**Background**

After a stroke many people cannot open or close the hand by themselves. Therapists bend and straighten the fingers for them, many times a day. We need a soft pneumatic rehabilitation glove for the right hand that does this work at home or on the ward. A pump unit already exists and supplies the air.

**Goals**

- Curl all five digits and straighten them again in 6 s.
- Cover the wearer's joint ranges: 90, 90 and 60 degrees from knuckle to fingertip on each finger, and 50 and 90 degrees on the thumb.
- Hold a light object of 0.1 kg on each digit. A finger measures about 100 mm from base knuckle to tip.
- Let the therapist leave out any digit, by hand, on the glove itself.
- Survive one 20-minute session a day for a year, about 73,000 cycles.

**Constraints**

- Volume: 20,000 gloves a year.
- Hand: palm 80 to 90 mm wide, wrist 150 to 190 mm round, fingertips 45 to 65 mm round. The fit is adjusted without tools.
- Nothing hard on the palm side, where objects are held.
- No more than 30 mm high above the backs of the fingers, so that the hand can rest and turn on a table.
- No more than 220 g, with everything up to the pump unit.
- The pump unit stands up to 0.8 m from the hand.
- Pump unit: one air socket, which takes a smooth round nose 6.8 mm in diameter and 14.5 mm long. It gives 100 kPa in normal work, 140 kPa at its peak and 80 kPa of vacuum, at about 5 litres of free air a minute. It has its own relief valve and stop key.

**Design reasoning**

**Pushing and pulling on the back of a finger**

The load first: 0.1 kg at 100 mm asks for 0.1 N m at the base knuckle. The same drive must also pull the finger straight, and the palm side must stay soft. So the drive lies along the back of each digit.

A plain rubber bladder there would curl the finger, but vacuum only flattens it. It would need elastic cords to open the hand, and cords that give 0.1 N m take the same 0.1 N m from closing. A bellows pushes under pressure and pulls under vacuum. I fix one to cloth that keeps its length: when the bellows grows, the digit curls.

Across an 80 mm palm each finger has 20 mm, so the crests are 20 mm in diameter. The roots are 12.7 mm. With a 0.5 mm wall the mean bore is 15.35 mm, or 185 mm². That gives 18.5 N at 100 kPa, 26 N at 140 kPa and 14.8 N of pull at 80 kPa of vacuum. The axis stands 11 mm above the cloth, so the lever to the middle of the 2 mm cloth is 12 mm and the gross torque is 0.22 N m. A higher axis would give more torque, but the same folds would have to stretch further for each degree.

A long free bellows would bow away from the finger, so hooks hold it down after every four folds. That makes 30 fold groups. The first of each digit lies still on the back of the hand and 25 bend, sharing the range of the joint below them. The hardest worked is a single group over an end joint, at 60 degrees.

I blow the groups already curled, at 15, 25 or 40 degrees. The end-joint group starts at 25 degrees and has only 35 left to go. With a group rate of 0.7 N/mm it pulls back with 0.7 × 12 × 0.61 = 5.1 N, which leaves (18.5 − 5.1) × 12 = 0.16 N m. The base knuckles keep 0.18 N m or more. Straightening a 40-degree group costs 5.9 N of the 14.8 N, so at least 0.11 N m is left to open the hand.

Everything here hangs on that rate, which is an estimate for a very soft wall of about 20 MPa. So the groups are extrusion blown in a polyurethane of that stiffness. Ordinary LDPE is around ten times stiffer and may take a set. At about 7 N/mm, 18.5 N would open a group by 2.6 mm, or 13 degrees past its rest, where an end joint needs 35. Above about 1.8 N/mm (14.8 N over 8.4 mm of travel) vacuum cannot straighten a 40-degree group at all. The blowing line I can count on runs no elastomers, so a shop that does must blow the groups. Nipples and collars are moulded in a harder polyurethane that welds to them. The rate is still the weakest point of the glove, and the first groups must prove it on the bench.

One long bellows for each digit would avoid joints. Separate groups give each joint its own resting curl, and four moulds serve digits of four, six and seven groups. The price is 25 welded laps. They lie inside the hooks, where nothing flexes, and every digit is leak tested.

**Holding it down**

A curled bellows tries to lift out of its hooks. The worst hook stands between groups at 45 and 60 degrees, where the air turns through 52.5 degrees on average: 26 × 2 × sin 26.25° = 23 N at 140 kPa. The hook's leg is 8 mm wide and 1.7 mm thick, and the load hangs 7.4 mm from it. That is 44 MPa in bending and about 46 MPa in all. ABS yields near there, so hooks and backing plates are moulded in acetal, which yields above 60 MPa. Each cycle at 100 kPa still loads the leg with 46 / 1.4 = 33 MPa. That it stands this 73,000 times isn't shown: it needs a fatigue test, and a thicker leg if it fails.

Each digit has two stouter anchors, one at each end, with 2.7 mm hooks and a 17 mm base that spreads the 0.31 N m couple over the hand or the nail. Under vacuum the nipple's flange at the root and a welded collar's bead at the tip pull on them.

Two 3.3 mm studs on every hook pass through 3 mm holes in the cloth, so the thrust meets no play. A plate welded on the studs squeezes the cloth. Under the last clip, which also holds the fingertip pocket, the studs enter the plate by only 0.7 mm. That weld needs a pull test.

**One hose in, five digits out**

The pump has one socket, so the air must be shared out somewhere. Doing it at the plug would take five long hoses. Silicone hose of 7 × 4 mm weighs about 27 g for 0.9 m, and four more would add over 100 g and break the mass limit. So one hose runs to a 70 × 38 × 14 mm manifold on the back of the hand. A six-port ABS distributor inside it feeds five short lines.

Each line has a quarter-turn cock: a PP body with a soft LDPE taper plug. Its handle lies along the tube when open and across it when shut. Handles are 24 mm long and the front ports 18 mm apart, so two shut handles in a row would collide. I stagger the four valves by 5 to 18.5 mm along their tubes. A plug is nominally 0.15 mm tight in its seat, and both are gauged to ±0.05 mm, because nothing else seals them.

**Cloth that must not stretch lengthwise**

The cloth is the tension member. It is a 2 mm laminate of neoprene between a knit face and a woven lining, whose warp runs along the digits. The back is cut in one with its four finger strips. Stretch loops hold the middle of each digit. The tip pockets stretch round the finger but not along it. A strap crosses the palm, and a cuff closes on hook tape.

At 20,000 gloves a year there are 500,000 clips and 700,000 plates, so hard parts are injection moulded and cloth is die cut. Hoses and the three 2.2 × 8 mm tapping screws are bought.

**Putting it together, and taking it apart**

The panels are sewn, the hooks are put through the cloth and their plates welded on, then the loops are sewn in. Each digit's groups, nipple and collar are welded and leak tested as one string. The hoses are pushed onto the distributor in the open, and the box closes round them; its ribs clamp each hose behind its barb. The closed box is glued to the hand panel, where nothing but the gluing form locates it. Last, each nipple goes into its tube and the necks are pinched sideways into their hooks. A leaking string comes out the same way, without cutting cloth.

**Against the brief**

- Joint ranges: missed as cut. At 0.7 N/mm the air takes every group there on paper, as the end joint's 35 degrees cost only 5.1 of the 18.5 N, but I estimate that five groups, moved alone from a slumped hand, meet a neighbour or their own strip 5 to 10 degrees early. To be tested on the recut panels, which bring the neighbours closer still and can't be released until every group has its full range.
- 0.1 kg on each digit: to be tested, as it hangs on the rate. At 0.7 N/mm the thumb's base knuckle, the hardest worked, has 25 degrees to go and keeps (18.5 − 3.7) × 12 = 0.18 N m against 0.1. LDPE folds would use up the thrust there and at the index finger's. Opening the hand hangs on the same rate, with at least 0.11 N m left for it.
- 6 s cycle: missed until the buyer sets the pump for it. The curled bellows hold about 0.13 litres, and 0.9 m of main hose with some 0.4 m of short lines another 0.016, which makes 0.29 litres of free air at 100 kPa. The pump gives 0.25 litres in 3 s, enough for 0.25 / 0.146 = 1.7 bar absolute, or 70 kPa. So it must turn round there, which leaves the base knuckles (13 − 3.7) × 12 = 0.11 N m, and go on to 100 kPa only to hold an object. Can the buyer set it so? Opening has no margin either, as a pump draws less air the deeper its vacuum, so both halves must be timed with a hand in the glove.
- Choice of digits: met for the thumb, but not shown for a single finger. Each digit has its valve, yet the back joins ring to little finger at their third hooks, and index to middle at their third and fourth, so one can drag the other along at the knuckle. The recut back must be slit further toward the wrist between them.
- 73,000 cycles: to be tested, with the folds as the likely first failure. I estimate that their blown wall thins to about 0.2 mm in spots.
- Palm width: missed as cut. The crests would fit side by side on 80 mm, but the clips stand 22 to 31 mm apart at the knuckles. That is about 80 mm from index to little finger, where the fingers of a 90 mm palm span some 68 mm, so the cloth between them must bunch. The back, the hand panel and the loops of the index and middle fingers must be recut for clips about 21 mm apart, or 63 mm in all. The model that follows still has them as first cut, and can't be released until that is done. The crests then clear each other by only 1 mm, so rubbing has to be tried, and so has pinching a neck in and out with the next hook so near.
- Wrist: met, but with nothing to spare. The band is 217 mm long and still laps by about 20 mm, the length of its hook patch, at 190 mm round. Cuff and palm strap are both set by hand, so the fit needs no tools.
- Fingertips: the pocket is 45 mm round unstretched. Its stretch to 65 mm is to be tested.
- Soft palm side: met. Plates and hooks are all on the back.
- Height: met over the fingers, with 21 + 3.6 = 24.6 mm of the 30 at the last clip, but missed at the valves of the thumb and the index finger. They lean over in their tubes, the thumb's by 50 degrees, and their shut handles stand some 32 mm above the back of the digit. Each needs a stay that holds it upright, at about 12.2 + 13.8 + 2 = 28 mm.
- Mass: booked at 205 g. A sum piece by piece comes to about 204 g, 47 g of it polyurethane, which is under 220 g. To be weighed.
- Distance to the pump: met, with 0.9 m of hose.
- Pump socket: met, with a nose of 6.8 × 14.5 mm.
- Volume: met by moulding, blowing and die cutting, but only once a shop that blows polyurethane takes on the 600,000 groups a year.

design.py (build123d, millimetres) builds the pieces and their assembly, and ends with product, the parts list, where each made piece names the folder of its shop programs. Its other words: bodies: what moves as one, the first standing still; joins: how the copies of a body hold; joints: a tree, each at 0 in the pose drawn; loops: pins that close a linkage; cables: drawn only; order: each copy with the way it comes from, and how far; show: about six seconds of the product at work; slings: cloth or cord fast to two bodies; limbs: a latch, tab or flap that bends as part of its piece; yearly: how many are made in a year; spec: the ratings, loads, sizes and flows of such a product; drives: what moves each axis; tools: tool points with their payload; tolerances: datums, sizes and fits that matter, by piece. Part 1 of 2:

FILE: design.py
"""Pneumatic rehabilitation glove, right hand, lying empty with its digits curled.

Air lengthens a bellows on the back of each digit. The cloth under it keeps its length, so the digit curls; vacuum opens it.
On the hand and on every clip, y points toward the fingertips, x toward the little finger, and z out of the cloth's face.
"""
from collections import namedtuple
from functools import cache
from math import acos, atan2, cos, degrees, hypot, pi, radians, sin, sqrt, tan

from build123d import *


# ---- Cloth: neoprene between a knit face and a woven lining, whose warp runs along the digits and takes the air's thrust
CLOTH = 2
SOFT_R, TIGHT_R = 20, 4  # radii of its bends
BITE = 0.4  # how far a seam draws one cloth into the other
NARROW, STRIP_END = 10, 5  # half the width of the hidden strips, and their reach past the last clip
STUD_HOLE, STUD_X, DRIVER_HOLE = 3, 3.5, 5  # a stud stretches its hole, so that the thrust meets no play
LOOP_T = 1  # a stretch knit
# The fingertip's pocket is a one-way stretch weave. Its elastic weft gives from 45 to 65 mm round; its plain warp runs along the digit and takes the last fold group's thrust
POCKET_T, POCKET_HALF, POCKET_MOUTH, POCKET_END, POCKET_SHOULDER, POCKET_R, POCKET_SUNK = 1.5, 5.5, 3.5, 13.5, 2.5, 7.4, 1.4
POCKET_TAIL = NARROW - LOOP_T + BITE  # half its width where the loop's seam takes it in
PATCH_T = 1  # hook tape
THREAD_D, STITCH_W, STITCH_PITCH, ZIGZAG_PITCH = 0.9, 2, 1.6, 2.4

AXIS_H = 11  # above the cloth
CREST_R, CREST_LAND, ROOT_R, ROOT_LAND = 10, 0.25, 6.35, 0.3
FOLDS, FOLD_PITCH = 4, 4
BELLOWS_WALL = 0.5
ROOT_WALL, FLANK_WALL, CREST_WALL, CREST_GAPE = 0.95, 1.05, 2.3, 1.6  # in walls: the skin draws thin over a root and fills a crest
NECK_HALF, NECK_R = 4.3, 6.8
SOCKET_START, SPIGOT_END, SPIGOT_NOSE, THROAT_D = -3.7, 3.4, 0.8, 9  # along the axis from the middle of a clip, and the air's way through a neck
# The last neck is thick, so that it stays round under vacuum and its bead stays behind the anchor. The wall is blown even, so a collar is welded on it
TIP_R, TIP_BEAD_R, TIP_BEAD_L, TIP_L = 5.9, 7.6, 1.5, 2.5  # the closed end and its collar's bead
FLANGE_R, FLANGE_T, FLANGE_PLAY, STUB_WALL = 7.6, 1.2, 0.1, 0.9  # of the nipple

# ---- Clips: an acetal hook on an oblong foot, open toward the little finger. It holds the curled bellows down against the air's thrust
CLIP_L, FOOT_LEG, FOOT_OPEN, FOOT_H = 8, 10, 8.7, 2.8
HOOK_R, HOOK_END, NECK_GRIP = 8.4, 35, 0.1
SADDLE_X, SADDLE_RAMP = 3.4, 2.5  # the lip behind which the neck snaps
CORE_AT, CORE_D = (-6.5, 3.4), 4.4
SLOT_AT, SLOT_W, SLOT_H = (0.7, 2.15), 7.8, 1.9  # cores out a clip's foot under its saddle
ANCHOR_R = 9.4
SOLE_REACH, SOLE_W, SOLE_END_W, SOLE_END_T = 13, 14, 11, 1.1  # an anchor's long sole
STUD_D, STUD_L, ANCHOR_STUD_L, SQUEEZE = 3.3, 3, 2.6, 0.3  # the plate is welded on the studs while it squeezes each cloth by so much
PLATE_W, PLATE_L, PLATE_T, PLATE_ROUND = 18, 5, 1.3, 0.4
WELD_TIGHT, WELD_BAND = 0.3, 0.05  # of a stud in its plate: an ultrasonic shear joint
PLATE_HOLE = STUD_D - WELD_TIGHT
FLANGE_Y = CLIP_L / 2 + FLANGE_PLAY
NIPPLE_BOSS = FLANGE_Y + FLANGE_T
DRAFT, SEAT_DRAFT, LEAD_IN = 1, 0.6, 0.3

# ---- Hoses and barbs
HOSE_D, HOSE_BORE = 7, 4
BARB_L, BARB_D, BARB_RISE, BARB_CONE, BARB_LIP = 6.5, 5, 0.4, 2.5, 0.8
STRETCHED_D = 7.6  # of a hose over a barb
AIR_BORE = 2.5

# ---- Valves: the origin is where the bores cross
VALVE_D, VALVE_BOTTOM, VALVE_TOP = 11, -5.5, 7
VALVE_BOSS_D, VALVE_BOSS = 6, 6
COCK_D, COCK_TAPER, COCK_TIGHT, COCK_BAND, COCK_END = 8, 1, 0.15, 0.05, -2.8  # a soft, greased taper plug
VALVE_FLOOR, END_PLAY, COCK_HOLLOW_D, COCK_WEB = 1.2, 0.15, 6.2, 2
FOOT_D, FOOT_WALL, FOOT_PLAY, FOOT_SLIT, BEAD, BEAD_L = 5.4, 0.9, 0.1, 1, 0.4, 1.1  # the plug's foot snaps through the body's floor
COLLAR_D, VALVE_TURN = 9.4, 90
HANDLE_Z, HANDLE_H, HANDLE_L, HANDLE_ROUND = 8.8, 5, 24, 0.8
HUB_D, HUB_HOLLOW_D, WING_T = 11, 6.6, 3

# ---- Manifold
BOX_HALF, BOX_DEPTH, BOX_CORNER = 35, 19, 5
BOX_REAR_HALF, BOX_FRONT_HALF, BOX_BOW = 29, 34.5, 4
BOX_SPLIT, BOX_H, BOX_WALL = 6, 14, 1.3
LABEL_T, LABEL_RIM = 0.3, 1.3
PORT_PITCH, PORT_HOLE_D = 18, 9
FRONT_PORTS = {name: (1.5 - k) * PORT_PITCH for k, name in enumerate(("little", "ring", "middle", "index"))}
REAR_PORT_X, SUPPLY_BORE = 6, 3.2  # the inlet barb takes any tug on the hose
SUPPLY_PORT, THUMB_PORT = REAR_PORT_X, -REAR_PORT_X
SCREWS = [(0, 10), (24, -12), (-24, -12)]
SCREW_D, SCREW_L, SCREW_HEAD_D, SCREW_HEAD_H, SCREW_SEAT = 2.2, 8, 4.2, 1.8, 2.2
BOSS_D, PILOT_D, BOSS_Z, WELL_D, WELL_BORE, CLEAR_D = 4.8, 1.8, 3.7, 7.4, 4.9, 2.5
RAIL_Y, RAIL_D, RAIL_BORE, RAIL_HALF, RAIL_BOSS = -1, 8, 5, 30.5, 5  # the distributor
RAIL_WAIST, BOX_PLAY = 4.3, 0.15
RAIL_PORTS = [(x, 1, AIR_BORE) for x in FRONT_PORTS.values()] + [(SUPPLY_PORT, -1, SUPPLY_BORE), (THUMB_PORT, -1, AIR_BORE)]
RAIL_CAP_D, RAIL_CAP_T, RAIL_CAP_DEPTH, CRADLE_T = 7, 1, 1.5, 1
JAW_W, JAW_T, JAW_AT, JAW_SQUEEZE = 10, 1.1, 1.8, 0.2  # ribs of base and cover that clamp each hose behind its barb

# ---- Plug: its nose fits the glove port of the pump unit
NOSE_D, NOSE_L, NOSE_TIP_D, NOSE_CONE, NOSE_ROUND = 6.8, 14.5, 5.2, 2, 0.5
DISC_D, DISC_T, DISC_PITCH, DISCS, GRIP_CORE_D, GRIP_RIB_D = 12.5, 1.2, 3.3, 4, 6, 10.5
TAIL_D, TAIL_L, TAIL_BARB_D, TAIL_CONE, PLUG_BORE = 5, 12, 6, 5, 2.8
SWELL_D, SWELL_L = 8.6, 18  # of the hose over the tail
GRIP_L = (DISCS - 1) * DISC_PITCH + DISC_T

HAND = Pos(-0.5, 66, 18) * Rot(0, 0, 182) * Rot(42, 0, 0) * Rot(0, -5, 0)
BOX_X = -3.5
BOX = HAND * Pos(BOX_X, 0)
THUMB = Pos(74, 16.5, 22) * Rot(0, 0, 189.5) * Rot(7.5, 0, 0) * Rot(0, -75, 0)
# The third clip of the middle and ring fingers; their neighbours are placed from these
MIDDLE = Pos(25.5, -23.6, 82) * Rot(0, 0, 173) * Rot(0, -14.3, 0) * Rot(6, 0, 0)
RING = Pos(-5.5, -24.5, 80.2) * Rot(0, 0, 181) * Rot(0, 16.2, 0) * Rot(-22.7, 0, 0)
LITTLE = RING * Pos(21.8, 5.4) * Rot(0, 0, -2)
INDEX_AHEAD, INDEX_ASIDE = 10, Pos(-28.4, -0.6, -0.2) * Rot(0, 0, 6.3) * Rot(0, 3.3, 0)  # degrees round the middle finger's arch, and its place there
BAND_X, BAND_Y = BOX_X, 13
WRIST = HAND * Pos(BAND_X, BAND_Y, -CLOTH)
PLUG = Pos(59, -139.8, DISC_D / 2) * Rot(0, 0, -107.5)

HUMP_R, HUMP_ANGLE = 9.5, 161  # the thumb panel's arch
STRAP_W = 14
# The wrist band is a cuff that hooks on itself, from 150 to 190 mm round
BAND_W, BAND_SEWN, BAND_SLOPE, BAND_HALF, BAND_DEPTH, BAND_LAP, BAND_PATCH_L = 24, 22, 18, 38, 20, 52, 20

# Each digit's fold groups from the root outward: the axis about which it bends, and its curl at rest. The first lies still on the back of the hand
Group = namedtuple("Group", "axis curl")
FLAT, EASY, TIGHT = CURLS = 15, 25, 40
DIGITS = {digit: [Group(*group) for group in groups] for digit, groups in {
    "little": [(None, FLAT), ("MCP 1", TIGHT), ("MCP 2", TIGHT), ("PIP 1", TIGHT), ("PIP 2", TIGHT), ("DIP", EASY)],
    "ring": [(None, EASY), ("MCP 1", TIGHT), ("MCP 2", TIGHT), ("PIP 1", TIGHT), ("PIP 2", TIGHT), ("DIP 1", EASY), ("DIP 2", EASY)],
    "middle": [(None, EASY), ("MCP 1", EASY), ("MCP 2", EASY), ("MCP 3", EASY), ("PIP 1", EASY), ("PIP 2", TIGHT), ("DIP", EASY)],
    "index": [(None, EASY), ("MCP 1", EASY), ("MCP 2", EASY), ("PIP 1", EASY), ("PIP 2", FLAT), ("DIP", EASY)],
    "thumb": [(None, FLAT), ("MCP", EASY), ("IP 1", TIGHT), ("IP 2", EASY)]}.items()}
TRIPOD, TUCKED = ("thumb", "index", "middle"), ("ring", "little")
WEB_FOLD = 6.5  # behind the ring finger's third clip
# How far the wearer's joints bend; the fold groups over one joint share it evenly
FINGER_RANGE, THUMB_RANGE = {"MCP": 90, "PIP": 90, "DIP": 60}, {"MCP": 50, "IP": 90}
# Each loop hangs slack under the last fold group but one. From there: how its underside lies; the corners of its mouth there; and for each side, how far out the roll starts,
# its splay toward the mouth, its angle and radius, and its seam, as distances along the digit and past the roll
Loop = namedtuple("Loop", "digits floor mouth sides")
LOOPS = {
    "Index loop": Loop(["index"], Pos(0, 0, -10.1) * Rot(-1, -1.3, 0), [(-10, -19), (8, -27, 3)],
                       [(10.7, 4.5, 174, 3.2, [(-18, 3.3), (22, 0.3)]), (-15.8, 4.5, 175, 3.2, [(-15.5, 8.6), (23, 5.5)])]),
    "Middle loop": Loop(["middle"], Pos(0, 0, -12.5) * Rot(12.5, -26, 0), [(12, -3.5, 6), (21, -15.5)],
                        [(21.3, 2.5, 165, 3.2, [(-14.5, 2.5), (-8, 8.6), (10.5, 8.2)]), (-15.5, 19, 160, 4.5, [(-3, 18), (15, 10), (18, 4)])]),
    "Narrow loop": Loop(["ring", "little", "thumb"], Pos(0, 0, -14.5), [], [(side * 5, 0, 96, 5, [(-11, 5.9), (0, 7.8), (11, 5.9)]) for side in (1, -1)])}
# The valves hang in their tubes, each a little askew, and staggered so that each handle turns past its neighbours; two handles are partly turned
VALVES = {
    "little": BOX * Pos(FRONT_PORTS["little"], 44, BOX_SPLIT + 1.4) * Rot(0, 0, -3) * Rot(-1, -26, 0),
    "ring": BOX * Pos(FRONT_PORTS["ring"], 25.5, BOX_SPLIT + 1.2) * Rot(5, 0, 0),
    "middle": BOX * Pos(FRONT_PORTS["middle"] - 4.5, 30.5, BOX_SPLIT + 0.8) * Rot(6, -15, 18),
    "index": BOX * Pos(FRONT_PORTS["index"] - 7.5, 47, BOX_SPLIT - 1) * Rot(0, 0, 36) * Rot(-3, 20, 0),
    "thumb": THUMB * Pos(0, -28, AXIS_H + 1.2) * Rot(-5, 50, 0)}
TURNED = dict.fromkeys(VALVES, 0) | {"index": -35, "middle": 19}
# Points that the two long hoses pass
THUMB_FEED = [(8.7, 88, 7), (20, 107, 5), (41, 114.5, 6), (60, 109.5, 8), (76.5, 94.5, 11), (82.5, 74, 16.5)]
MAIN_HOSE = [(-4.7, 88, 7.5), (-11.5, 102, 5), (-26, 107, 6), (-44, 108, 9), (-64, 103, 11), (-83, 92, 12), (-102, 75, 15), (-117, 52, 23), (-123, 28, 36), (-120, 11, 48),
             (-103.5, 5.5, 57), (-80.5, 9.5, 63.5), (-56, 18, 69.5), (-35, 24, 75.5), (-18.5, 35.5, 78), (-6, 64, 64), (0, 103, 45), (-4, 132, 33), (-20, 148, 24), (-39, 153, 16),
             (-60, 149, 9), (-85, 134, 4.5), (-104, 111, 3.6), (-115, 88, 3.6), (-120, 55, 3.6), (-115, 27, 3.6), (-107, 4, 3.6), (-94, -24, 3.6), (-76, -51, 3.6),
             (-57, -74, 3.6), (-36, -92, 3.6), (-16, -104, 3.6), (4, -114.5, 3.6), (23, -125, 4.5)]
PRESSURE, PEAK_PRESSURE, CYCLE = 1.0, 1.4, 6  # bar, bar, seconds
FOLD_RATE = 0.7  # N/mm of one fold group: 0.57 along its axis, and the rest for bending it


# ---------------------------------------------------------------- Where things lie
def point(place, x=0, y=0, z=0):
    return (place * Pos(x, y, z)).position


def way(place, x=0, y=0, z=0):
    return point(place, x, y, z) - place.position


def arc(radius, angle):
    """So far round an arch that falls away from the face."""
    return Pos(0, 0, -radius) * Rot(-angle, 0, 0) * Pos(0, 0, radius)


def in_folds(curl, along):
    """The bellows' axis, so far past the neck in a clip."""
    radius = FOLDS * FOLD_PITCH / radians(curl)
    return Pos(0, NECK_HALF, AXIS_H) * arc(radius, degrees(along / radius))


def next_clip(curl):
    return in_folds(curl, FOLDS * FOLD_PITCH) * Pos(0, NECK_HALF, -AXIS_H)


def corner(curl):
    """Where the faces under two clips would meet, turned half way between them."""
    return Pos(0, next_clip(curl).position.Y / (1 + cos(radians(curl)))) * Rot(-curl / 2, 0, 0)


AHEAD = arc(next_clip(EASY).position.Y / sin(radians(EASY)), INDEX_AHEAD)


@cache
def clips(digit):
    places = [Location()]
    for group in DIGITS[digit]:
        places.append(places[-1] * next_clip(group.curl))
    root = THUMB if digit == "thumb" else {"little": LITTLE, "ring": RING, "middle": MIDDLE, "index": MIDDLE * AHEAD * INDEX_ASIDE}[digit] * places[2].inverse()
    return [root * place for place in places]


def standing(clip, cloth):
    """A clip, turned about the neck until its foot stands flat on the cloth."""
    up = way(clip.inverse() * cloth, z=1)
    return clip * Pos(0, 0, AXIS_H) * Rot(0, degrees(atan2(up.X, up.Z)), 0) * Pos(0, 0, -AXIS_H)


def port(x, front=True):
    """The root of a distributor barb, y pointing out along it."""
    return BOX * Pos(x, RAIL_Y, BOX_SPLIT) * Rot(0, 0, 0 if front else 180) * Pos(0, RAIL_BOSS)


def inlet(digit):
    """The root of a bellows' barb, y pointing out along it."""
    return clips(digit)[0] * Pos(0, -NIPPLE_BOSS, AXIS_H) * Rot(0, 0, 180)


def valve_barb(digit, front=True):
    return VALVES[digit] * Rot(0, 0, 0 if front else 180) * Pos(0, VALVE_BOSS)


# ---------------------------------------------------------------- Cloth
# A soft bend: the facet that it leaves, the line in the flat where it starts (y runs across it), its angle away from the face, and the length of cloth in it
Bend = namedtuple("Bend", "parent start angle allowance")
STUDS = [(-STUD_X, 0), (STUD_X, 0)]
FEET = {}  # where each clip stands, by digit and number


class Pattern:
    """One flat cut, and how it lies: flat facets, each reached from another through a soft bend."""

    def __init__(self, base, plane, thickness=CLOTH, place=None):
        self.base, self.thickness, self.place = base, thickness, place or plane
        self.planes, self.lies = {base: plane}, {base: plane}  # each facet's own axes, and where the flat's axes go with it
        self.bends, self.corners, self.holes, self.seams = {}, [], [], []

    def within(self, bend, across):
        """The cloth's face so far into a bend."""
        return self.lies[bend.parent] * bend.start * arc(bend.allowance / radians(bend.angle) + self.thickness / 2, bend.angle * across / bend.allowance)

    def roll(self, facet, parent, start, angle, radius):
        """Bends a new facet off another. `start` is measured on the parent, and the new facet from the end of the bend."""
        bend = Bend(parent, self.lies[parent].inverse() * self.planes[parent] * start, angle, radius * radians(abs(angle)))
        self.bends[facet], self.planes[facet] = bend, self.within(bend, bend.allowance)
        self.lies[facet] = self.planes[facet] * (bend.start * Pos(0, bend.allowance)).inverse()

    def crease(self, facet, *bend):
        """The same, but the new facet is measured as it lay in the flat."""
        self.roll(facet, *bend)
        self.planes[facet] = self.lies[facet]

    def onto(self, facet, parent, plane, radius=SOFT_R, near=0):
        """Bends a new facet onto a plane, where that meets the parent's, near this y on the plane."""
        seen = self.planes[parent].inverse() * plane
        up = way(seen, z=1)
        side = 1 if seen.position.Z < 0 else -1
        angle = acos(up.Z)
        distance = side * seen.position.dot(up) / sin(angle) - (radius + side * self.thickness / 2) * tan(angle / 2)
        across = Rot(0, 0, degrees(atan2(-side * up.X, side * up.Y)))
        self.roll(facet, parent, across * Pos(point(across.inverse() * seen, y=near).X, distance), side * degrees(angle), radius)
        self.planes[facet] = plane

    def carry(self, digit, number, facet=None):
        """Punches a facet for a clip's studs."""
        facet = facet or f"{digit} {number}"
        foot = FEET.setdefault((digit, number), standing(clips(digit)[number], self.planes[facet]))
        self.holes += [(*tuple(point(self.lies[facet].inverse() * foot, *stud))[:2], STUD_HOLE) for stud in STUDS]

    def strip(self, digit, parent, numbers, radius=None):
        """Runs on under these clips of a digit."""
        for number in numbers:
            curl = DIGITS[digit][number - 1].curl
            self.onto(f"{digit} {number}", parent, clips(digit)[number], radius or FOLDS * FOLD_PITCH / radians(curl) - AXIS_H - 2 * CLOTH)
            self.carry(digit, number)
            parent = f"{digit} {number}"

    def flat(self, facet, x, y):
        return tuple(point(self.lies[facet].inverse() * self.planes[facet], x, y))[:2]

    def meets(self, facet, x, plane):
        """The corner at which a facet runs into a plane."""
        seen = plane.inverse() * self.planes[facet]
        return facet, x, -point(seen, x).Z / way(seen, y=1).Z

    def outline(self, *corners):
        """Each corner is a facet, x and y on it, and a radius if it is rounded."""
        self.corners = [(*self.flat(facet, x, y), *(radius or [0])) for facet, x, y, *radius in corners]

    def sewn(self, stitch, digit, *corners):
        """Runs a seam along these corners, on a digit or on the hand."""
        self.seams.append((stitch, digit, corners))
        return corners

    def laid(self, facet, x, y):
        """Where a point of the flat lies, on this facet or on the way to it."""
        if facet not in self.bends:
            return self.lies[facet] * Pos(x, y)
        bend = self.bends[facet]
        seen = point(bend.start.inverse(), x, y)
        if 0 < seen.Y < bend.allowance:
            return self.within(bend, seen.Y) * (bend.start * Pos(0, seen.Y)).inverse() * Pos(x, y)
        return self.lies[facet] * Pos(x, y) if seen.Y > 0 else self.laid(bend.parent, x, y)


def blank(pattern):
    with BuildSketch() as cut:
        with BuildLine():
            Polyline([c[:2] for c in pattern.corners], close=True)
        make_face()
        for x, y, r in pattern.corners:
            if r:
                fillet(cut.vertices().sort_by_distance((x, y, 0))[0], r)
        for x, y, d in pattern.holes:
            with Locations((x, y)):
                Circle(d / 2, mode=Mode.SUBTRACT)
    return cut.face()


def bend_zone(flat, bend):
    """The cloth in a bend, measured from the bend's start."""
    band = Pos(0, bend.allowance / 2) * Face.make_rect(500, bend.allowance)
    return min((bend.start.inverse() * flat).intersect(band).faces(), key=lambda zone: zone.distance_to((0, 0, 0)))


def bend_sections(pattern, bend, zone):
    """The cloth's sections through a bend, in one run from each corner of its outline to the next."""
    stations = [0]
    for y in sorted(vertex.Y for vertex in zone.vertices()):
        stations += [y] * (stations[-1] + 0.2 < y < bend.allowance - 0.2)

    def section(across):
        xs = [vertex.X for vertex in zone.intersect(Edge.make_line((-250, across), (250, across))).vertices()]
        rim = [(min(xs), 0, 0), (max(xs), 0, 0), (max(xs), 0, -pattern.thickness), (min(xs), 0, -pattern.thickness)]
        return pattern.place.inverse() * pattern.within(bend, across) * Face(Wire.make_polygon(rim))

    runs = [(start, end, 3 + int(abs(bend.angle) * (end - start) / bend.allowance / 15)) for start, end in zip(stations, [*stations[1:], bend.allowance])]
    return [[section(start + (end - start) * k / count) for k in range(count + 1)] for start, end, count in runs]


def draped(pattern):
    """A flat cut of cloth, laid through its soft bends."""
    flat = blank(pattern)
    zones = {facet: bend_zone(flat, bend) for facet, bend in pattern.bends.items()}
    flats = flat.cut(*[bend.start * zones[facet] for facet, bend in pattern.bends.items()]).faces() if zones else [flat]
    facets = {pattern.base: flat}
    for facet, bend in pattern.bends.items():
        for name, side in ((bend.parent, 0), (facet, -1)):
            facets[name] = min(flats, key=lambda face: face.distance_to(point(bend.start, *zones[facet].edges().sort_by(Axis.Y)[side].center())))
    rolls = [run for facet, bend in pattern.bends.items() for run in bend_sections(pattern, bend, zones[facet])]
    places = {name: pattern.place.inverse() * pattern.lies[name] for name in facets}
    with BuildPart() as cloth:
        add([*[extrude(place * facets[name], amount=pattern.thickness, dir=way(place, z=-1), mode=Mode.PRIVATE) for name, place in places.items()],
             *[loft(sections, mode=Mode.PRIVATE) for sections in rolls]])
    return cloth.part


def back_pattern():
    """The yellow back is one cut with its four finger strips. It is slit along the crease where the ring finger falls away from the middle finger"""
    middle = clips("middle")
    back = Pattern("middle 2", MIDDLE, place=middle[3] * AHEAD * Rot(15, -9, 8))
    back.onto("index 2", "middle 2", MIDDLE * AHEAD, 14)
    back.onto("middle 3", "index 2", middle[3])
    back.onto("index 3", "middle 3", middle[3] * AHEAD, 10)
    back.strip("middle", "index 3", [4], SOFT_R)
    back.strip("middle", "middle 4", [5, 6])
    back.strip("index", "index 3", [4, 5])
    back.strip("ring", "middle 2", [1], 6)
    back.strip("ring", "ring 1", [2], TIGHT_R)
    back.strip("ring", "ring 2", [3, 4, 5, 6])
    back.strip("little", "ring 2", [3, 4, 5])
    back.carry("little", 2, "ring 2")
    for digit in ("middle", "index"):
        for number in (2, 3):
            back.carry(digit, number)
    back.outline(
        *back.sewn("zigzag", None, ("middle 2", -41, -6.2), ("middle 2", -12, -6.2), ("middle 2", 6, -9.5), ("middle 2", 11, -13.5, 6), ("middle 2", 16.5, -13.7), ("ring 1", -10, 1.5)),
        ("ring 1", -9, -4.5), ("ring 1", NARROW, -4.5), *back.sewn("zigzag", None, ("ring 2", NARROW, 0), ("ring 2", 33.5, -0.8, 2)),
        *back.sewn("overlock", "little", ("little 3", NARROW, 0), ("little 5", NARROW, STRIP_END, 2)),
        *back.sewn("overlock", "little", ("little 5", -NARROW, STRIP_END, 2), ("little 3", -NARROW, 4)), ("ring 2", 11.7, 4.8, 0.7), ("ring 2", NARROW, 4.8, 0.7),
        ("ring 6", NARROW, STRIP_END, 2), *back.sewn("overlock", "ring", ("ring 6", -NARROW, STRIP_END, 2), ("ring 4", -NARROW, 0)), ("ring 3", -16, 2), ("ring 3", -16, -4),
        ("ring 2", -13.2, 3), ("ring 2", -12.6, -4), ("ring 1", -10.6, 6.5), ("ring 1", -11, 6.3), ("middle 2", 18.3, -1.5), ("index 2", 17.4, 0), ("middle 3", 14, 1.5),
        *back.sewn("safety stitch", "middle", ("index 3", 11, 2, 3), ("middle 4", 14.2, 0), ("middle 5", 15.2, -7)), ("middle 5", 15, -4), ("middle 5", NARROW, 4), ("middle 6", NARROW, STRIP_END, 2),
        *back.sewn("overlock", "middle", ("middle 6", -13.5, STRIP_END, 2), ("middle 4", -12.2, -3), ("index 3", -14.2, 1.8), ("index 3", -17.5, -1.7, 1.2)),
        *back.sewn("safety stitch", "index", ("index 3", -19.2, -1.4, 1), ("index 3", -19.6, 3), ("index 4", 13.3, -4), ("index 5", 12.8, 15, 2)), ("index 5", 0, 13, 15),
        *back.sewn("safety stitch", "index", ("index 5", -18.3, 15, 2), ("index 4", -18.4, 0), ("index 3", -49, 0), ("index 2", -46.3, 0), ("middle 2", -44.7, -2), ("middle 2", -43, -5)))
    back.sewn("zigzag", None, ("ring 1", -10, 2.5), ("ring 1", -2, 5))
    back.sewn("overlock", "ring", ("ring 3", NARROW, 4), ("ring 6", NARROW, STRIP_END))
    return back


def hand_pattern():
    """The black panel carries the manifold, with a hole under each screw, and the root of every finger.

    It arches over the metacarpals and hangs down on the little finger's side, with its front corner turned in.
    A dart on each side of the ring finger lets it dome without stretching
    """
    middle, ring, little = clips("middle"), clips("ring"), clips("little")
    panel = Pattern("back", HAND)
    panel.roll("radial", "back", Pos(-17, 22) * Rot(0, 0, 62), 20, 10)
    panel.onto("middle 0", "radial", middle[0], 6)
    panel.onto("index 0", "middle 0", middle[0] * AHEAD, 14)
    panel.strip("middle", "index 0", [1], SOFT_R)
    panel.onto("index 1", "middle 1", middle[1] * AHEAD, 14)
    panel.onto("rise", "back", ring[0] * Pos(0, -21) * Rot(14, 0, 0) * Pos(-5, -2), 6)
    panel.onto("ring 0", "rise", ring[0], 6)
    panel.onto("ring 1", "ring 0", ring[1])
    panel.onto("little 0", "back", little[0], 12, -40)
    panel.strip("little", "little 0", [1], SOFT_R)
    panel.onto("little 2", "little 1", little[2], TIGHT_R)
    panel.roll("side", "little 0", Pos(10.5, 4) * Rot(0, 0, -82), 68, 6)
    panel.roll("flap", "side", Pos(-21, 14) * Rot(0, 0, 25), 38, 14)
    for digit in FRONT_PORTS:
        panel.carry(digit, 0)
    panel.carry("index", 1)
    panel.holes += [(BOX_X + x, y, DRIVER_HOLE) for x, y in SCREWS]
    panel.outline(
        ("back", -36, -18, 8), ("back", 28, -18, 6), ("back", 29, 20), ("side", 42, 3), ("side", 24, 22, 10),
        *panel.sewn("binding", None, ("flap", 14, 12, 2), ("flap", -3, 12, 2), ("flap", -2, 0.5)), ("side", -17, 0.5, 3), ("side", -2, 0.5),
        ("little 0", NARROW, 6), ("little 2", 11.5, -5.8), ("little 2", -8, -5.4), ("little 0", -9, 0), ("little 0", -10, -18.5), ("back", 7, 53.5), ("rise", 5, -0.3),
        ("ring 0", 9, -19.5), ("ring 0", 9.3, 0), ("ring 1", 9, -4.1), ("ring 1", -9.5, -4.1), ("ring 1", -9.8, 1.8), ("ring 1", -13, 1.4), ("ring 0", -11, 0), ("ring 0", -9, -19),
        ("back", -7.3, 42), ("back", -7.3, 32, 1.5), ("back", -10.6, 32, 1.5), ("back", -10.6, 45), ("middle 0", 13.8, -12), ("middle 0", 17.7, 7), ("index 1", 19.5, 0), ("index 1", 9, 0.5), ("index 1", 6, 2.8),
        ("index 1", -12, 6), ("index 1", -40, 6, 2), ("middle 0", -38, -9, 6), ("middle 0", -26, -18), ("radial", -9.5, 22, 20))
    return panel


def thumb_pattern():
    """The thumb's strip stands up beside the hand, and its panel arches over onto the hand panel, where its hem is sewn down."""
    panel = Pattern("thumb 0", THUMB)
    panel.carry("thumb", 0)
    panel.strip("thumb", "thumb 0", [1, 2, 3])
    panel.roll("flank", "thumb 0", Pos(7.5, -18) * Rot(0, 0, -110), -38, 8)
    panel.roll("slope", "flank", Pos(0, 9.5) * Rot(0, 0, 22), HUMP_ANGLE, HUMP_R)
    hem = HAND_PANEL.planes["radial"] * Pos(0, 0, -BITE)
    panel.outline(
        ("thumb 3", -NARROW, STRIP_END, 2), ("thumb 0", -NARROW, -24, 8), ("thumb 0", 2, -28), ("slope", 9, 0.5), panel.meets("slope", 13.5, hem),
        panel.meets("slope", -12, hem), ("slope", -20, 0.5), ("flank", -19, 0.8), ("thumb 0", NARROW + 1, -2), ("thumb 3", NARROW, STRIP_END, 2))
    return panel


def on_hump(rise, thickness):
    """A layer that lies on the shoulder of the thumb panel's arch with its face so far out, and wraps over the top."""
    shoulder = THUMB_PANEL.planes["slope"] * arc(HUMP_R + CLOTH / 2, -99) * Pos(-5, 0, rise) * Rot(0, 0, 90)
    layer = Pattern("shoulder", shoulder, thickness)
    layer.crease("slope", "shoulder", Pos(0.3, 0) * Rot(0, 0, -95), 100, HUMP_R + CLOTH / 2 + rise - thickness / 2)
    return layer


def strap_pattern():
    """The palm strap is sewn inside the little finger's side, comes up between thumb and index with a twist, and hooks on the arch with its flared end."""
    strap, run = on_hump(STRAP_RISE - BITE, CLOTH), Pos(-4, 0) * Rot(0, 0, 2)
    strap.crease("twist", "shoulder", run * Pos(0, 40.5) * Rot(0, 0, -32), -47, 6)
    strap.crease("palm", "twist", run * Pos(0, 53) * Rot(0, 0, 13), 133, 3)
    strap.planes["palm"] *= run
    half, hem = STRAP_W / 2, HAND_PANEL.planes["side"] * Pos(0, 0, BITE - CLOTH)
    strap.outline(("palm", -half, 2, 8), ("slope", 29, -5.5, 2), ("slope", 22, 11), ("palm", half, 28), strap.meets("palm", half, hem), strap.meets("palm", -half, hem))
    strap.sewn("box stitch", None, ("slope", 4, 20), ("slope", -8, 20), ("slope", -4, 9), ("slope", 4, 6), ("slope", 18, 5), ("slope", 17, 11), ("slope", 5, 19))
    return strap


def strap_patch_pattern():
    patch = on_hump(PATCH_T, PATCH_T)
    patch.outline(("slope", -6, 5, 2), ("slope", 24, 1, 1), ("slope", 19, 12), ("slope", 4, 22), ("slope", -10, 22, 2))
    return patch


def loop_place(digit):
    """Half way between the feet of two clips."""
    curl = DIGITS[digit][-2].curl
    return clips(digit)[-3] * Rot(-curl / 2, 0, 0) * Pos(0, next_clip(curl).position.length / 2)


def loop_pattern(digits, floor, mouth, sides):
    """The sleeve under the middle of a digit, face down. Its sides roll up to the strip's edges, where they are overlocked."""
    loop, edges = Pattern("floor", loop_place(digits[0]) * floor * Rot(0, 180, 0), LOOP_T), []
    for side, (x, splay, angle, radius, seam) in zip((1, -1), sides):
        loop.roll(side, "floor", Pos(-x, 0) * Rot(0, 0, side * (90 - splay)), angle, radius)
        edges += [(side, side * y, reach) for y, reach in seam][::side]
    loop.outline(*edges, *[("floor", -x, *rest) for x, *rest in mouth])
    return loop


def pocket_pattern():
    """Its tail is riveted under the strip's end. Two flaps roll under the fingertip and are sewn together, and a third closes the end."""
    *_, last, tip = clips("index")
    pocket, edges = Pattern("top", tip, POCKET_T), []
    pocket.onto("tail", "top", last * Pos(0, 0, -POCKET_SUNK), 6)
    pocket.roll("end", "top", Pos(0, POCKET_END + 0.5), 90, POCKET_SHOULDER)
    for side in (1, -1):
        pocket.roll(f"wall {side}", "top", Pos(side * POCKET_HALF, POCKET_MOUTH) * Rot(0, 0, -90 * side), 90, POCKET_SHOULDER)
        pocket.roll(side, f"wall {side}", Pos(0, 1), 90, POCKET_R)
        edges += [("tail", side * POCKET_TAIL, -STRIP_END, 2), ("top", side * POCKET_TAIL, 1.5), ("top", side * (POCKET_HALF - 0.5), POCKET_MOUTH), (side, 0, 0.6), (side, side * (POCKET_MOUTH - POCKET_END), 0.6),
                  ("top", side * (POCKET_HALF - 0.5), POCKET_END), ("end", side * (POCKET_HALF + 1), POCKET_R + 1, 5)][::side]
    pocket.holes = [(*pocket.flat(facet, *stud), STUD_HOLE) for facet in ("tail", "top") for stud in STUDS]
    pocket.outline(*edges)
    return pocket


def band_pattern():
    """The wrist band is sewn under the manifold, loop face out; one arm laps over the other and hooks on it anywhere.

    With the cuff open, a driver reaches the front screw through its hole
    """
    band, slope, ease, ends = Pattern("top", WRIST), radians(BAND_SLOPE), 8, []
    knee_x, knee_z = BAND_SEWN / 2 + ease * sin(slope), ease * (1 - cos(slope))
    for side, depth, rounding in ((1, BAND_DEPTH - STRAP_RISE, 4), (-1, BAND_DEPTH, 8)):
        radius = (depth - CLOTH - knee_z - (BAND_HALF - knee_x) * tan(slope)) / (1 + cos(slope) - (1 - sin(slope)) * tan(slope))
        band.roll(f"slope {side}", "top", Pos(side * BAND_SEWN / 2, 0) * Rot(0, 0, -90 * side), BAND_SLOPE, ease)
        band.roll(side, f"slope {side}", Pos(0, (BAND_HALF - knee_x - radius * (1 - sin(slope))) / cos(slope)), 180 - BAND_SLOPE, radius)
        ends += [(side, x, BAND_HALF - radius + BAND_LAP / 2, rounding) for x in (BAND_W / 2, -BAND_W / 2)]
    band.holes = [(BOX_X + SCREWS[0][0] - BAND_X, SCREWS[0][1] - BAND_Y, DRIVER_HOLE)]
    band.outline(*ends)
    return band


def band_patch_pattern():
    patch, half = Pattern("face", WRIST * Pos((BAND_LAP - BAND_PATCH_L) / 2 - 1, 0, STRAP_RISE - BAND_DEPTH), PATCH_T), BAND_PATCH_L / 2
    patch.outline(*[("face", x * half, y * half, 4) for x, y in ((-1, -1), (1, -1), (1, 1), (-1, 1))])
    return patch


STRAP_RISE = PATCH_T + CLOTH
BACK, HAND_PANEL = back_pattern(), hand_pattern()
THUMB_PANEL = thumb_pattern()
PATTERNS = {"Back": BACK, "Hand panel": HAND_PANEL, "Thumb panel": THUMB_PANEL, "Palm strap": strap_pattern(), "Strap patch": strap_patch_pattern(), "Wrist band": band_pattern(),
            "Band patch": band_patch_pattern(), "Tip pocket": pocket_pattern(), **{name: loop_pattern(*loop) for name, loop in LOOPS.items()}}
PATTERNS["Middle loop"].sewn("overlock", "middle", (1, -14.5, 2.5), (1, 10.5, -1.5))  # the ring finger pushes this roll up beside its strip


def make_back():
    return draped(PATTERNS["Back"])


def make_hand_panel():
    return draped(PATTERNS["Hand panel"])


def make_thumb_panel():
    return draped(PATTERNS["Thumb panel"])


def make_palm_strap():
    return draped(PATTERNS["Palm strap"])


def make_strap_patch():
    return draped(PATTERNS["Strap patch"])


def make_wrist_band():
    return draped(PATTERNS["Wrist band"])


def make_band_patch():
    return draped(PATTERNS["Band patch"])


def make_tip_pocket():
    return draped(PATTERNS["Tip pocket"])


def make_index_loop():
    return draped(PATTERNS["Index loop"])


def make_middle_loop():
    return draped(PATTERNS["Middle loop"])


def make_narrow_loop():
    return draped(PATTERNS["Narrow loop"])


# ---------------------------------------------------------------- Bellows
def bellows_skin(curl, wall, closed):
    """The solid that lies so far inside the outer face: a neck, four sharp folds, and a spigot for the next neck or a closed tip."""
    flank = atan2((FOLD_PITCH - CREST_LAND) / 2, CREST_R - ROOT_R)
    root_land, end = wall * tan(pi / 4 - flank / 2), next_clip(curl) * Pos(0, 0, AXIS_H)
    step = (NECK_R - ROOT_R) * tan(flank)
    gape = CREST_GAPE * wall * CREST_R * radians(curl) / (FOLDS * FOLD_PITCH)  # the air reaches further into a crest on the open side of the curl
    root = sorted({(side * (ROOT_LAND / 2 + FLANK_WALL * wall * sin(radians(angle))), ROOT_WALL * wall * cos(radians(angle))) for angle in (25, 70) for side in (1, -1)})
    rings = [(Pos(0, SOCKET_START - wall, AXIS_H), NECK_R - wall), (Pos(0, NECK_HALF + step + root_land, AXIS_H), NECK_R - wall)]
    for fold in range(FOLDS):
        if fold:
            rings += [(in_folds(curl, fold * FOLD_PITCH) * Pos(0, y), ROOT_R - inward) for y, inward in root]
        rings += [(in_folds(curl, (fold + 0.5) * FOLD_PITCH + y) * Pos(0, 0, gape), CREST_R - CREST_WALL * wall) for y in (-CREST_LAND / 2, CREST_LAND / 2)]
    stub_r, reach = (TIP_R, NECK_HALF + TIP_L) if closed else (ROOT_R, SPIGOT_END)
    neck = [(-NECK_HALF - root_land + (ROOT_R - stub_r) * tan(flank), stub_r), (reach - 2 * SPIGOT_NOSE, stub_r), (reach - wall, stub_r - SPIGOT_NOSE + wall / 3)]
    rings += [(end * Pos(0, y), r - wall) for y, r in neck]
    with BuildPart() as skin:
        for place, r in rings:
            with BuildSketch(Plane(place * Rot(-90, 0, 0) * Rot(0, 0, 90))):
                Circle(r)
        loft(ruled=True)
    return skin.part


def bellows(curl, closed=False):
    outside, air = bellows_skin(curl, 0, closed), bellows_skin(curl, BELLOWS_WALL, closed)
    with BuildPart() as folds:
        add(outside)
        add(air, mode=Mode.SUBTRACT)
        if not closed:
            with Locations(next_clip(curl) * Pos(0, SPIGOT_END, AXIS_H) * Rot(-90, 0, 0)):
                Hole(THROAT_D / 2, 2 * BELLOWS_WALL)
    return folds.part


def make_bellows_15():
    return bellows(FLAT)


def make_bellows_25():
    return bellows(EASY)


def make_bellows_40():
    return bellows(TIGHT)


def make_bellows_tip():
    return bellows(EASY, closed=True)


def make_tip_collar():
    """Welded on the closed end of a bellows. Its bead takes the vacuum's pull to the anchor."""
    slope, end = tan(radians(SEAT_DRAFT)), FLANGE_Y + TIP_BEAD_L
    with BuildPart() as collar:
        with BuildSketch():
            Polygon((TIP_R, SOCKET_START), (NECK_R - slope * (FLANGE_Y - SOCKET_START), SOCKET_START), (NECK_R, FLANGE_Y), (TIP_BEAD_R, FLANGE_Y),
                    (TIP_BEAD_R - LEAD_IN, end), (TIP_R - slope * (end - SOCKET_START), end), align=None)
        revolve(axis=Axis.Y)
    return collar.part


def barb_profile(root, direction=1, bore=AIR_BORE):
    """(radius, y) from a barb's root to its tip."""
    r = BARB_D / 2
    steps = [(r, 0), (r, BARB_L - BARB_CONE - 0.2), (r + BARB_RISE, BARB_L - BARB_CONE), (bore / 2 + BARB_LIP, BARB_L)]
    return [(r, root + direction * y) for r, y in steps]


def make_inlet_nipple():
    """Its stub is welded in the root of a bellows; the barb, which takes the tube, points along +y."""
    with BuildPart() as nipple:
        with BuildSketch():
            Polygon((AIR_BORE / 2, NIPPLE_BOSS + BARB_L), *barb_profile(NIPPLE_BOSS)[::-1], (FLANGE_R, NIPPLE_BOSS - 0.15), (FLANGE_R, FLANGE_Y), (ROOT_R, FLANGE_Y),
                    (ROOT_R, 2 * LEAD_IN - SPIGOT_END), (ROOT_R - LEAD_IN, -SPIGOT_END), (ROOT_R - STUB_WALL, -SPIGOT_END), (ROOT_R - STUB_WALL - 0.2, FLANGE_Y),
                    (AIR_BORE / 2, FLANGE_Y), align=None)
        revolve(axis=Axis.Y)
    return nipple.part


# ---------------------------------------------------------------- Clips
def hook(outer):
    """A straight leg rises from the foot's edge and curls over the neck. The soft neck is pinched in from the side, and lies behind the saddle's lip."""
    bore = NECK_R - NECK_GRIP
    leg = atan2(FOOT_H - AXIS_H, -FOOT_LEG) - acos(outer / hypot(FOOT_LEG, AXIS_H - FOOT_H))
    end = radians(HOOK_END)
    with BuildPart() as body:
        with BuildSketch(Plane.XZ):
            with BuildLine():
                rim = ThreePointArc((outer * cos(leg), AXIS_H + outer * sin(leg)), (0, AXIS_H + outer), (outer * cos(end), AXIS_H + outer * sin(end)))
                Polyline(rim @ 1, (0, AXIS_H), (SADDLE_X, AXIS_H - sqrt(bore ** 2 - SADDLE_X ** 2) + LEAD_IN), (SADDLE_X + SADDLE_RAMP, FOOT_H), (FOOT_OPEN, FOOT_H),
                         (FOOT_OPEN, 0), (-FOOT_LEG, 0), (-FOOT_LEG, FOOT_H), rim @ 0)
            make_face()
            with Locations(CORE_AT):
                Circle(CORE_D / 2, mode=Mode.SUBTRACT)
        extrude(amount=CLIP_L / 2, both=True, taper=SEAT_DRAFT)
        with BuildSketch(Plane.XZ):
            with Locations((0, AXIS_H)):
                Circle(bore)
        extrude(amount=CLIP_L / 2, both=True, taper=-SEAT_DRAFT, mode=Mode.SUBTRACT)
    return body.part


def studs(length):
    with BuildPart() as pair:
        with BuildSketch(Plane.XY.offset(LEAD_IN)):
            with Locations(*STUDS):
                Circle(STUD_D / 2)
        extrude(amount=-length - LEAD_IN)
        chamfer(pair.edges().group_by(Axis.Z)[0], LEAD_IN)
    return pair.part


def make_clip():
    body, pair = hook(HOOK_R), studs(STUD_L)
    with BuildPart() as clip:
        add(body)
        add(pair)
        with BuildSketch(Plane.XZ):
            with Locations(SLOT_AT):
                SlotOverall(SLOT_W, SLOT_H)
        extrude(amount=CLIP_L / 2, both=True, taper=-SEAT_DRAFT, mode=Mode.SUBTRACT)
    return clip.part


def make_anchor():
    """The stouter clip at each end of a bellows. The last fold bears on it, and its long sole spreads the moment over the nail or the back of the hand."""
    body, pair = hook(ANCHOR_R), studs(ANCHOR_STUD_L)
    with BuildPart() as anchor:
        for y, width, low, high in ((CLIP_L / 2, SOLE_W, 0.1, FOOT_H - 0.1), (SOLE_REACH, SOLE_END_W, 0.25, 0.25 + SOLE_END_T)):
            with BuildSketch(Plane.XZ.offset(y)):
                with Locations((0, (low + high) / 2)):
                    RectangleRounded(width, high - low, PLATE_ROUND)
        loft(ruled=True)
        with Locations(Plane.XZ.location * Pos(CORE_AT)):
            Hole(CORE_D / 2 + 0.1, SOLE_REACH)
        add(body)
        add(pair)
    return anchor.part


def make_backing_plate():
    """Squeezes the cloth against a foot, and is welded on its studs."""
    with BuildPart() as plate:
        with BuildSketch():
            RectangleRounded(PLATE_W, PLATE_L, 1)
        extrude(amount=-PLATE_T)
        fillet(plate.faces().sort_by(Axis.Z)[0].edges(), PLATE_ROUND)
        with Locations(*STUDS):
            Hole(PLATE_HOLE / 2)
    return plate.part


# ---------------------------------------------------------------- Valves
def cock_r(z):
    return COCK_D / 2 + z * tan(radians(COCK_TAPER))


def cock_seat():
    with BuildPart() as seat:
        with BuildSketch(Plane.XZ):
            floor, hole = VALVE_BOTTOM + VALVE_FLOOR, FOOT_D / 2 + FOOT_PLAY
            Polygon((0, VALVE_BOTTOM), (hole, VALVE_BOTTOM), (hole, floor - 2 * LEAD_IN), (hole + BEAD, floor), (cock_r(floor), floor),
                    (cock_r(VALVE_TOP - LEAD_IN), VALVE_TOP - LEAD_IN), (cock_r(VALVE_TOP) + LEAD_IN, VALVE_TOP), (0, VALVE_TOP), align=None)
        revolve(axis=Axis.Z)
    return seat.part


def make_valve_body():
    seat = cock_seat()
    with BuildPart() as body:
        with BuildSketch():
            Circle(VALVE_D / 2)
        extrude(amount=VALVE_TOP, taper=DRAFT)
        with BuildSketch():
            Circle(VALVE_D / 2)
        extrude(amount=VALVE_BOTTOM, taper=DRAFT)
        with BuildSketch():
            Polygon((0, 0), (VALVE_BOSS_D / 2, 0), (VALVE_BOSS_D / 2, VALVE_BOSS - 0.1), *barb_profile(VALVE_BOSS), (0, VALVE_BOSS + BARB_L + 0.05), align=None)
            mirror(about=Plane.XZ)
        revolve(axis=Axis.Y)
        add(seat, mode=Mode.SUBTRACT)
        Cylinder(AIR_BORE / 2, 4 * VALVE_BOSS + 2 * BARB_L, rotation=(90, 0, 0), mode=Mode.SUBTRACT)
    return body.part

def make_valve_plug():
    """Open with its wings along the tube, and shut across it; it has no stop to break. The collar and the bead keep its port in line.

    The bead stands on four sprung legs and is narrower than the taper, so it touches neither the sealing bore nor the mould's.
    """
    collar, bead, foot_r = VALVE_TOP + END_PLAY, VALVE_BOTTOM - END_PLAY, FOOT_D / 2
    top_r, end_r = (cock_r(z) + COCK_TIGHT / 2 for z in (collar, COCK_END + LEAD_IN))
    with BuildPart() as plug:
        with BuildSketch(Plane.XY.offset(HANDLE_Z)) as handle:
            Circle(HUB_D / 2)
            SlotOverall(HANDLE_L, WING_T, rotation=90)
            fillet(handle.vertices().filter_by(lambda v: 1 < abs(v.Y) < HUB_D / 2), 2)
        extrude(amount=HANDLE_H, taper=DRAFT)
        fillet(plug.faces().sort_by(Axis.Z)[-1].edges(), HANDLE_ROUND)
        with BuildSketch(Plane.XZ):
            Polygon((0, HANDLE_Z), (COLLAR_D / 2, HANDLE_Z), (COLLAR_D / 2, collar), (top_r, collar), (end_r, COCK_END + LEAD_IN), (end_r - LEAD_IN, COCK_END),
                    (foot_r, COCK_END), (foot_r, bead), (foot_r + BEAD, bead), (foot_r + BEAD, bead - LEAD_IN), (foot_r - 0.2, bead - BEAD_L), (0, bead - BEAD_L), align=None)
        revolve(axis=Axis.Z)
        with BuildSketch(Plane.XZ):
            top = HANDLE_Z + HANDLE_H
            Polygon((0, top), (HUB_HOLLOW_D / 2, top), (COCK_HOLLOW_D / 2, COCK_WEB), (0, COCK_WEB), align=None)
            Polygon((0, -COCK_WEB), (foot_r - FOOT_WALL - 0.1, -COCK_WEB), (foot_r - FOOT_WALL, bead - BEAD_L), (0, bead - BEAD_L), align=None)
        revolve(axis=Axis.Z, mode=Mode.SUBTRACT)
        Cylinder(AIR_BORE / 2, 2 * COCK_D, rotation=(90, 0, 0), mode=Mode.SUBTRACT)
        with BuildSketch(Plane.XY.offset(COCK_END)):
            Rectangle(COCK_D, FOOT_SLIT)
            Rectangle(FOOT_SLIT, COCK_D)
        extrude(amount=VALVE_BOTTOM, mode=Mode.SUBTRACT)
    return plug.part


# ---------------------------------------------------------------- Manifold
def box_outline(inset, z):
    """A straight rear edge, bowed sides and a bowed front."""
    with BuildSketch() as plan:
        with BuildLine():
            rear, front = (BOX_REAR_HALF, -BOX_DEPTH), (BOX_FRONT_HALF, BOX_DEPTH - BOX_BOW)
            ThreePointArc(rear, (BOX_HALF, 6), front)
            Line((0, -BOX_DEPTH), rear)
            mirror(about=Plane.YZ)
            ThreePointArc(front, (0, BOX_DEPTH), (-front[0], front[1]))
        make_face()
        fillet(plan.vertices().filter_by(lambda v: abs(v.X) > 1), BOX_CORNER)
        if inset:
            offset(amount=-inset)
    return Pos(0, 0, z) * plan.face()


def box_shell(far):
    """An open tray from the split to z = far."""
    slope, floor = tan(radians(2 * DRAFT)), far + BOX_WALL * (1 if far < BOX_SPLIT else -1)
    outside = [box_outline(0, BOX_SPLIT), box_outline(slope * abs(far - BOX_SPLIT), far)]
    inside = [box_outline(BOX_WALL, BOX_SPLIT), box_outline(BOX_WALL + slope * abs(floor - BOX_SPLIT), floor)]
    with BuildPart() as shell:
        loft(outside, ruled=True)
        fillet(shell.faces().sort_by(Axis.Z)[0 if far < BOX_SPLIT else -1].edges(), 0.8)
        loft(inside, ruled=True, mode=Mode.SUBTRACT)
        fillet(shell.faces().sort_by_distance((0, 0, floor))[0].edges(), 0.5)
        for xs, direction in ((FRONT_PORTS.values(), -1), ((SUPPLY_PORT, THUMB_PORT), 1)):
            with BuildSketch(Plane.XZ):
                with Locations(*[(x, BOX_SPLIT) for x in xs]):
                    Circle(PORT_HOLE_D / 2)
            extrude(amount=direction * (BOX_DEPTH + 1), mode=Mode.SUBTRACT)
        with BuildSketch(Plane.XY.offset(floor)):  # cradles for the distributor
            with Locations(*[(side * PORT_PITCH, RAIL_Y) for side in (1, -1)]):
                Rectangle(CRADLE_T + 0.2, RAIL_D + 3)
        extrude(amount=BOX_SPLIT - floor, taper=DRAFT)
        with Locations((0, RAIL_Y, BOX_SPLIT)):
            Cylinder(RAIL_D / 2 + BOX_PLAY, 2 * RAIL_HALF, rotation=(0, 90, 0), mode=Mode.SUBTRACT)
        jaws = [(x, RAIL_Y + direction * (RAIL_BOSS + JAW_AT)) for x, direction, _ in RAIL_PORTS]
        with BuildSketch(Plane.XY.offset(floor)):  # jaws, which also keep the distributor from rolling and sliding
            with Locations(*jaws):
                Rectangle(JAW_W, JAW_T)
        extrude(amount=BOX_SPLIT - floor, taper=DRAFT / 2)
        with Locations(*[(x, y, BOX_SPLIT) for x, y in jaws]):
            Cylinder(STRETCHED_D / 2 - JAW_SQUEEZE, JAW_T + 0.2, rotation=(90, 0, 0), mode=Mode.SUBTRACT)
    return shell.part


def make_manifold_base():
    shell = box_shell(0)
    with BuildPart() as base:
        add(shell)
        with BuildSketch(Plane.XY.offset(BOX_WALL)):
            with Locations(*SCREWS):
                Circle(WELL_D / 2)
        extrude(amount=BOSS_Z + 1 - BOX_WALL, taper=DRAFT)
        with BuildSketch(Plane.XY.offset(BOSS_Z)):  # sockets that locate the cover's bosses
            with Locations(*SCREWS):
                Circle(BOSS_D / 2 + BOX_PLAY)
        extrude(amount=1, mode=Mode.SUBTRACT)
        with Locations(Plane.XY.reverse()):
            with Locations(*[(x, -y) for x, y in SCREWS]):
                CounterBoreHole(CLEAR_D / 2, WELL_BORE / 2, SCREW_SEAT, BOX_SPLIT)
    return base.part


def make_manifold_cover():
    shell, recess = box_shell(BOX_H), box_outline(LABEL_RIM, BOX_H)
    with BuildPart() as cover:
        add(shell)
        extrude(recess, amount=LABEL_T, dir=(0, 0, -1), mode=Mode.SUBTRACT)
        with BuildSketch(Plane.XY.offset(BOSS_Z)):
            with Locations(*SCREWS):
                Circle(BOSS_D / 2)
        extrude(amount=BOX_H - BOX_WALL - BOSS_Z, taper=-DRAFT / 2)
        with BuildSketch(Plane.XY.offset(BOSS_Z)):
            with Locations(*SCREWS):
                Circle(PILOT_D / 2)
        extrude(amount=SCREW_SEAT + SCREW_L + 1 - BOSS_Z, taper=SEAT_DRAFT, mode=Mode.SUBTRACT)
    return cover.part


def make_top_panel():
    film = box_outline(LABEL_RIM + 0.2, 0)
    with BuildPart() as panel:
        extrude(film, amount=LABEL_T, dir=(0, 0, 1))
    return panel.part


def rail_bore():
    """It narrows from both ends toward the middle."""
    with BuildPart() as bore:
        with BuildSketch():
            Polygon((-RAIL_HALF, 0), (RAIL_HALF, 0), (RAIL_HALF, RAIL_BORE / 2), (0, RAIL_WAIST / 2), (-RAIL_HALF, RAIL_BORE / 2), align=None)
        revolve(axis=Axis.X)
    return bore.part


def make_distributor():
    """A tube with four barbs to the front, and the inlet and the thumb's barb to the rear."""
    room = rail_bore()
    with BuildPart() as rail:
        with BuildSketch():
            Polygon((-RAIL_HALF, 0), (RAIL_HALF, 0), (RAIL_HALF, RAIL_D / 2), (-RAIL_HALF, RAIL_D / 2), align=None)
        revolve(axis=Axis.X)
        for x, direction, bore in RAIL_PORTS:
            with BuildSketch(Plane((x, 0, 0))):
                Polygon((0, 0), (VALVE_BOSS_D / 2, 0), (VALVE_BOSS_D / 2, direction * (RAIL_BOSS - 0.1)), *barb_profile(direction * RAIL_BOSS, direction, bore),
                        (0, direction * (RAIL_BOSS + BARB_L + 0.05)), align=None)
            revolve(axis=Axis((x, 0, 0), (0, 1, 0)))
        add(room, mode=Mode.SUBTRACT)
        for x, direction, bore in RAIL_PORTS:
            with BuildSketch(Plane.XZ):
                with Locations((x, 0)):
                    Circle(bore / 2)
            extrude(amount=-direction * (RAIL_BOSS + BARB_L + 1), mode=Mode.SUBTRACT)
    return rail.part


def make_distributor_cap():
    """Its spigot locates it, and its flange is welded on."""
    with BuildPart() as cap:
        with BuildSketch():
            Circle(RAIL_CAP_D / 2)
        extrude(amount=RAIL_CAP_T)
        with BuildSketch():
            Circle(RAIL_BORE / 2 - BOX_PLAY)
        extrude(amount=-RAIL_CAP_DEPTH, taper=SEAT_DRAFT)
    return cap.part


def make_screw():
    with BuildPart() as screw:
        Cylinder(SCREW_HEAD_D / 2, SCREW_HEAD_H, align=(Align.CENTER, Align.CENTER, Align.MIN))
        fillet(screw.edges().sort_by(Axis.Z)[-1], 0.8)
        with BuildSketch(Plane.XY.offset(SCREW_HEAD_H)):
            Rectangle(2.2, 0.5)
            Rectangle(0.5, 2.2)
        extrude(amount=-1, mode=Mode.SUBTRACT)
        with BuildSketch(Plane.XZ):
            Polygon((0, 0), (0, -SCREW_L), (0.2, -SCREW_L), (SCREW_D / 2, 1.8 - SCREW_L), (SCREW_D / 2, 0), align=None)
        revolve(axis=Axis.Z)
    return screw.part


# ---------------------------------------------------------------- Plug and hoses
def make_plug():
    """The nose points along +y; the tail goes into the main hose."""
    tip, barb = GRIP_L + NOSE_L, TAIL_CONE - TAIL_L
    with BuildPart() as plug:
        with BuildSketch() as profile:
            Polygon((0, -TAIL_L), (TAIL_D / 2, -TAIL_L), (TAIL_BARB_D / 2, barb), (TAIL_D / 2, barb + 0.3), (TAIL_D / 2, 0.1), (GRIP_CORE_D / 2, 0.2), (GRIP_CORE_D / 2, GRIP_L - 0.2),
                    (NOSE_D / 2, GRIP_L - 0.1), (NOSE_D / 2, tip - NOSE_CONE), (NOSE_TIP_D / 2, tip - 0.1), (0, tip), align=None)
            fillet(profile.vertices().filter_by(lambda v: v.X > 1 and v.Y > GRIP_L), NOSE_ROUND)
            for k in range(DISCS):
                y = k * DISC_PITCH
                Polygon((0, y - 0.1), (DISC_D / 2, y + 0.05), (DISC_D / 2, y + DISC_T - 0.05), (0, y + DISC_T + 0.1), align=None)
            fillet(profile.vertices().group_by(Axis.X)[-1], DISC_T / 3)
        revolve(axis=Axis.Y)
        with BuildSketch(Plane.XZ.offset(-DISC_T / 2)):
            for rotation in (0, 90):
                with Locations(Rot(0, 0, rotation)):
                    Polygon((-GRIP_RIB_D / 2, -0.5), (0, -0.7), (GRIP_RIB_D / 2, -0.5), (GRIP_RIB_D / 2, 0.5), (0, 0.7), (-GRIP_RIB_D / 2, 0.5), align=None)
        extrude(amount=DISC_T - GRIP_L)
        with BuildSketch():
            Polygon((0, -TAIL_L), (PLUG_BORE / 2 + 0.1, -TAIL_L), (PLUG_BORE / 2 - 0.1, GRIP_L / 2), (PLUG_BORE / 2 + 0.2, tip), (0, tip), align=None)
        revolve(axis=Axis.Y, mode=Mode.SUBTRACT)
    return plug.part


def two_arcs(a, a_way, b, b_way):
    """Two tangent arcs from one point and direction to another."""
    span, both = b - a, a_way + b_way
    leg = span.dot(span) / (span.dot(both) + sqrt(span.dot(both) ** 2 + 2 * (1 - a_way.dot(b_way)) * span.dot(span)))
    first = Edge.make_tangent_arc(a, a_way, (a + b + (a_way - b_way) * leg) / 2)
    return [first, Edge.make_tangent_arc(first @ 1, first % 1, b)]


def hose_path(start, end, through=(), end_straight=BARB_L):
    """From one barb to another, each given by its root, y pointing out along it."""
    points = [point(start, y=BARB_L), *map(Vector, through), point(end, y=end_straight)]
    ways = [way(start, y=1), *[((b - a) / (b - a).dot(b - a) + (c - b) / (c - b).dot(c - b)).normalized() for a, b, c in zip(points, points[1:], points[2:])], way(end, y=-1)]
    arcs = [arc for k in range(len(points) - 1) for arc in two_arcs(points[k], ways[k], points[k + 1], ways[k + 1])]
    return [start.inverse() * stretch for stretch in (Edge.make_line(start.position, points[0]), *arcs, Edge.make_line(points[-1], end.position))]


PLUG_TAIL = PLUG * Rot(0, 0, 180)
HOSES = {
    **{f"{digit.title()} feed tube": (port(x), valve_barb(digit, False)) for digit, x in FRONT_PORTS.items()},
    **{f"{digit.title()} tube": (valve_barb(digit), inlet(digit)) for digit in DIGITS},
    "Thumb feed tube": (port(THUMB_PORT, False), valve_barb("thumb", False), THUMB_FEED),
    "Main hose": (port(SUPPLY_PORT, False), PLUG_TAIL, MAIN_HOSE, SWELL_L + 1),
}


def hose(name):
    """Its ends are stretched over their barbs."""
    start, end, *_ = HOSES[name]
    path, crest = Wire(hose_path(*HOSES[name])), BARB_L - BARB_CONE
    barbs = [Plane(start.inverse() * barb) for barb in (start, end) if barb is not PLUG_TAIL]
    with BuildPart() as tube:
        with BuildSketch(Plane.XZ):
            Circle(HOSE_D / 2)
            Circle(HOSE_BORE / 2, mode=Mode.SUBTRACT)
        sweep(path=path)
        for barb in barbs:
            with BuildSketch(barb):
                Polygon((HOSE_D / 2 - 0.2, 0), (STRETCHED_D / 2, 0), (STRETCHED_D / 2, crest), (HOSE_D / 2 - 0.2, BARB_L - 0.1), align=None)
            revolve(axis=Axis(barb.origin, barb.y_dir))
            with BuildSketch(barb):
                Polygon((0, 0), (BARB_D / 2, 0), (BARB_D / 2, crest + 1), (HOSE_BORE / 2 - 0.1, BARB_L - 0.1), (0, BARB_L - 0.1), align=None)
            revolve(axis=Axis(barb.origin, barb.y_dir), mode=Mode.SUBTRACT)
    return tube.part


def make_little_feed_tube():
    return hose("Little feed tube")


def make_ring_feed_tube():
    return hose("Ring feed tube")


def make_middle_feed_tube():
    return hose("Middle feed tube")
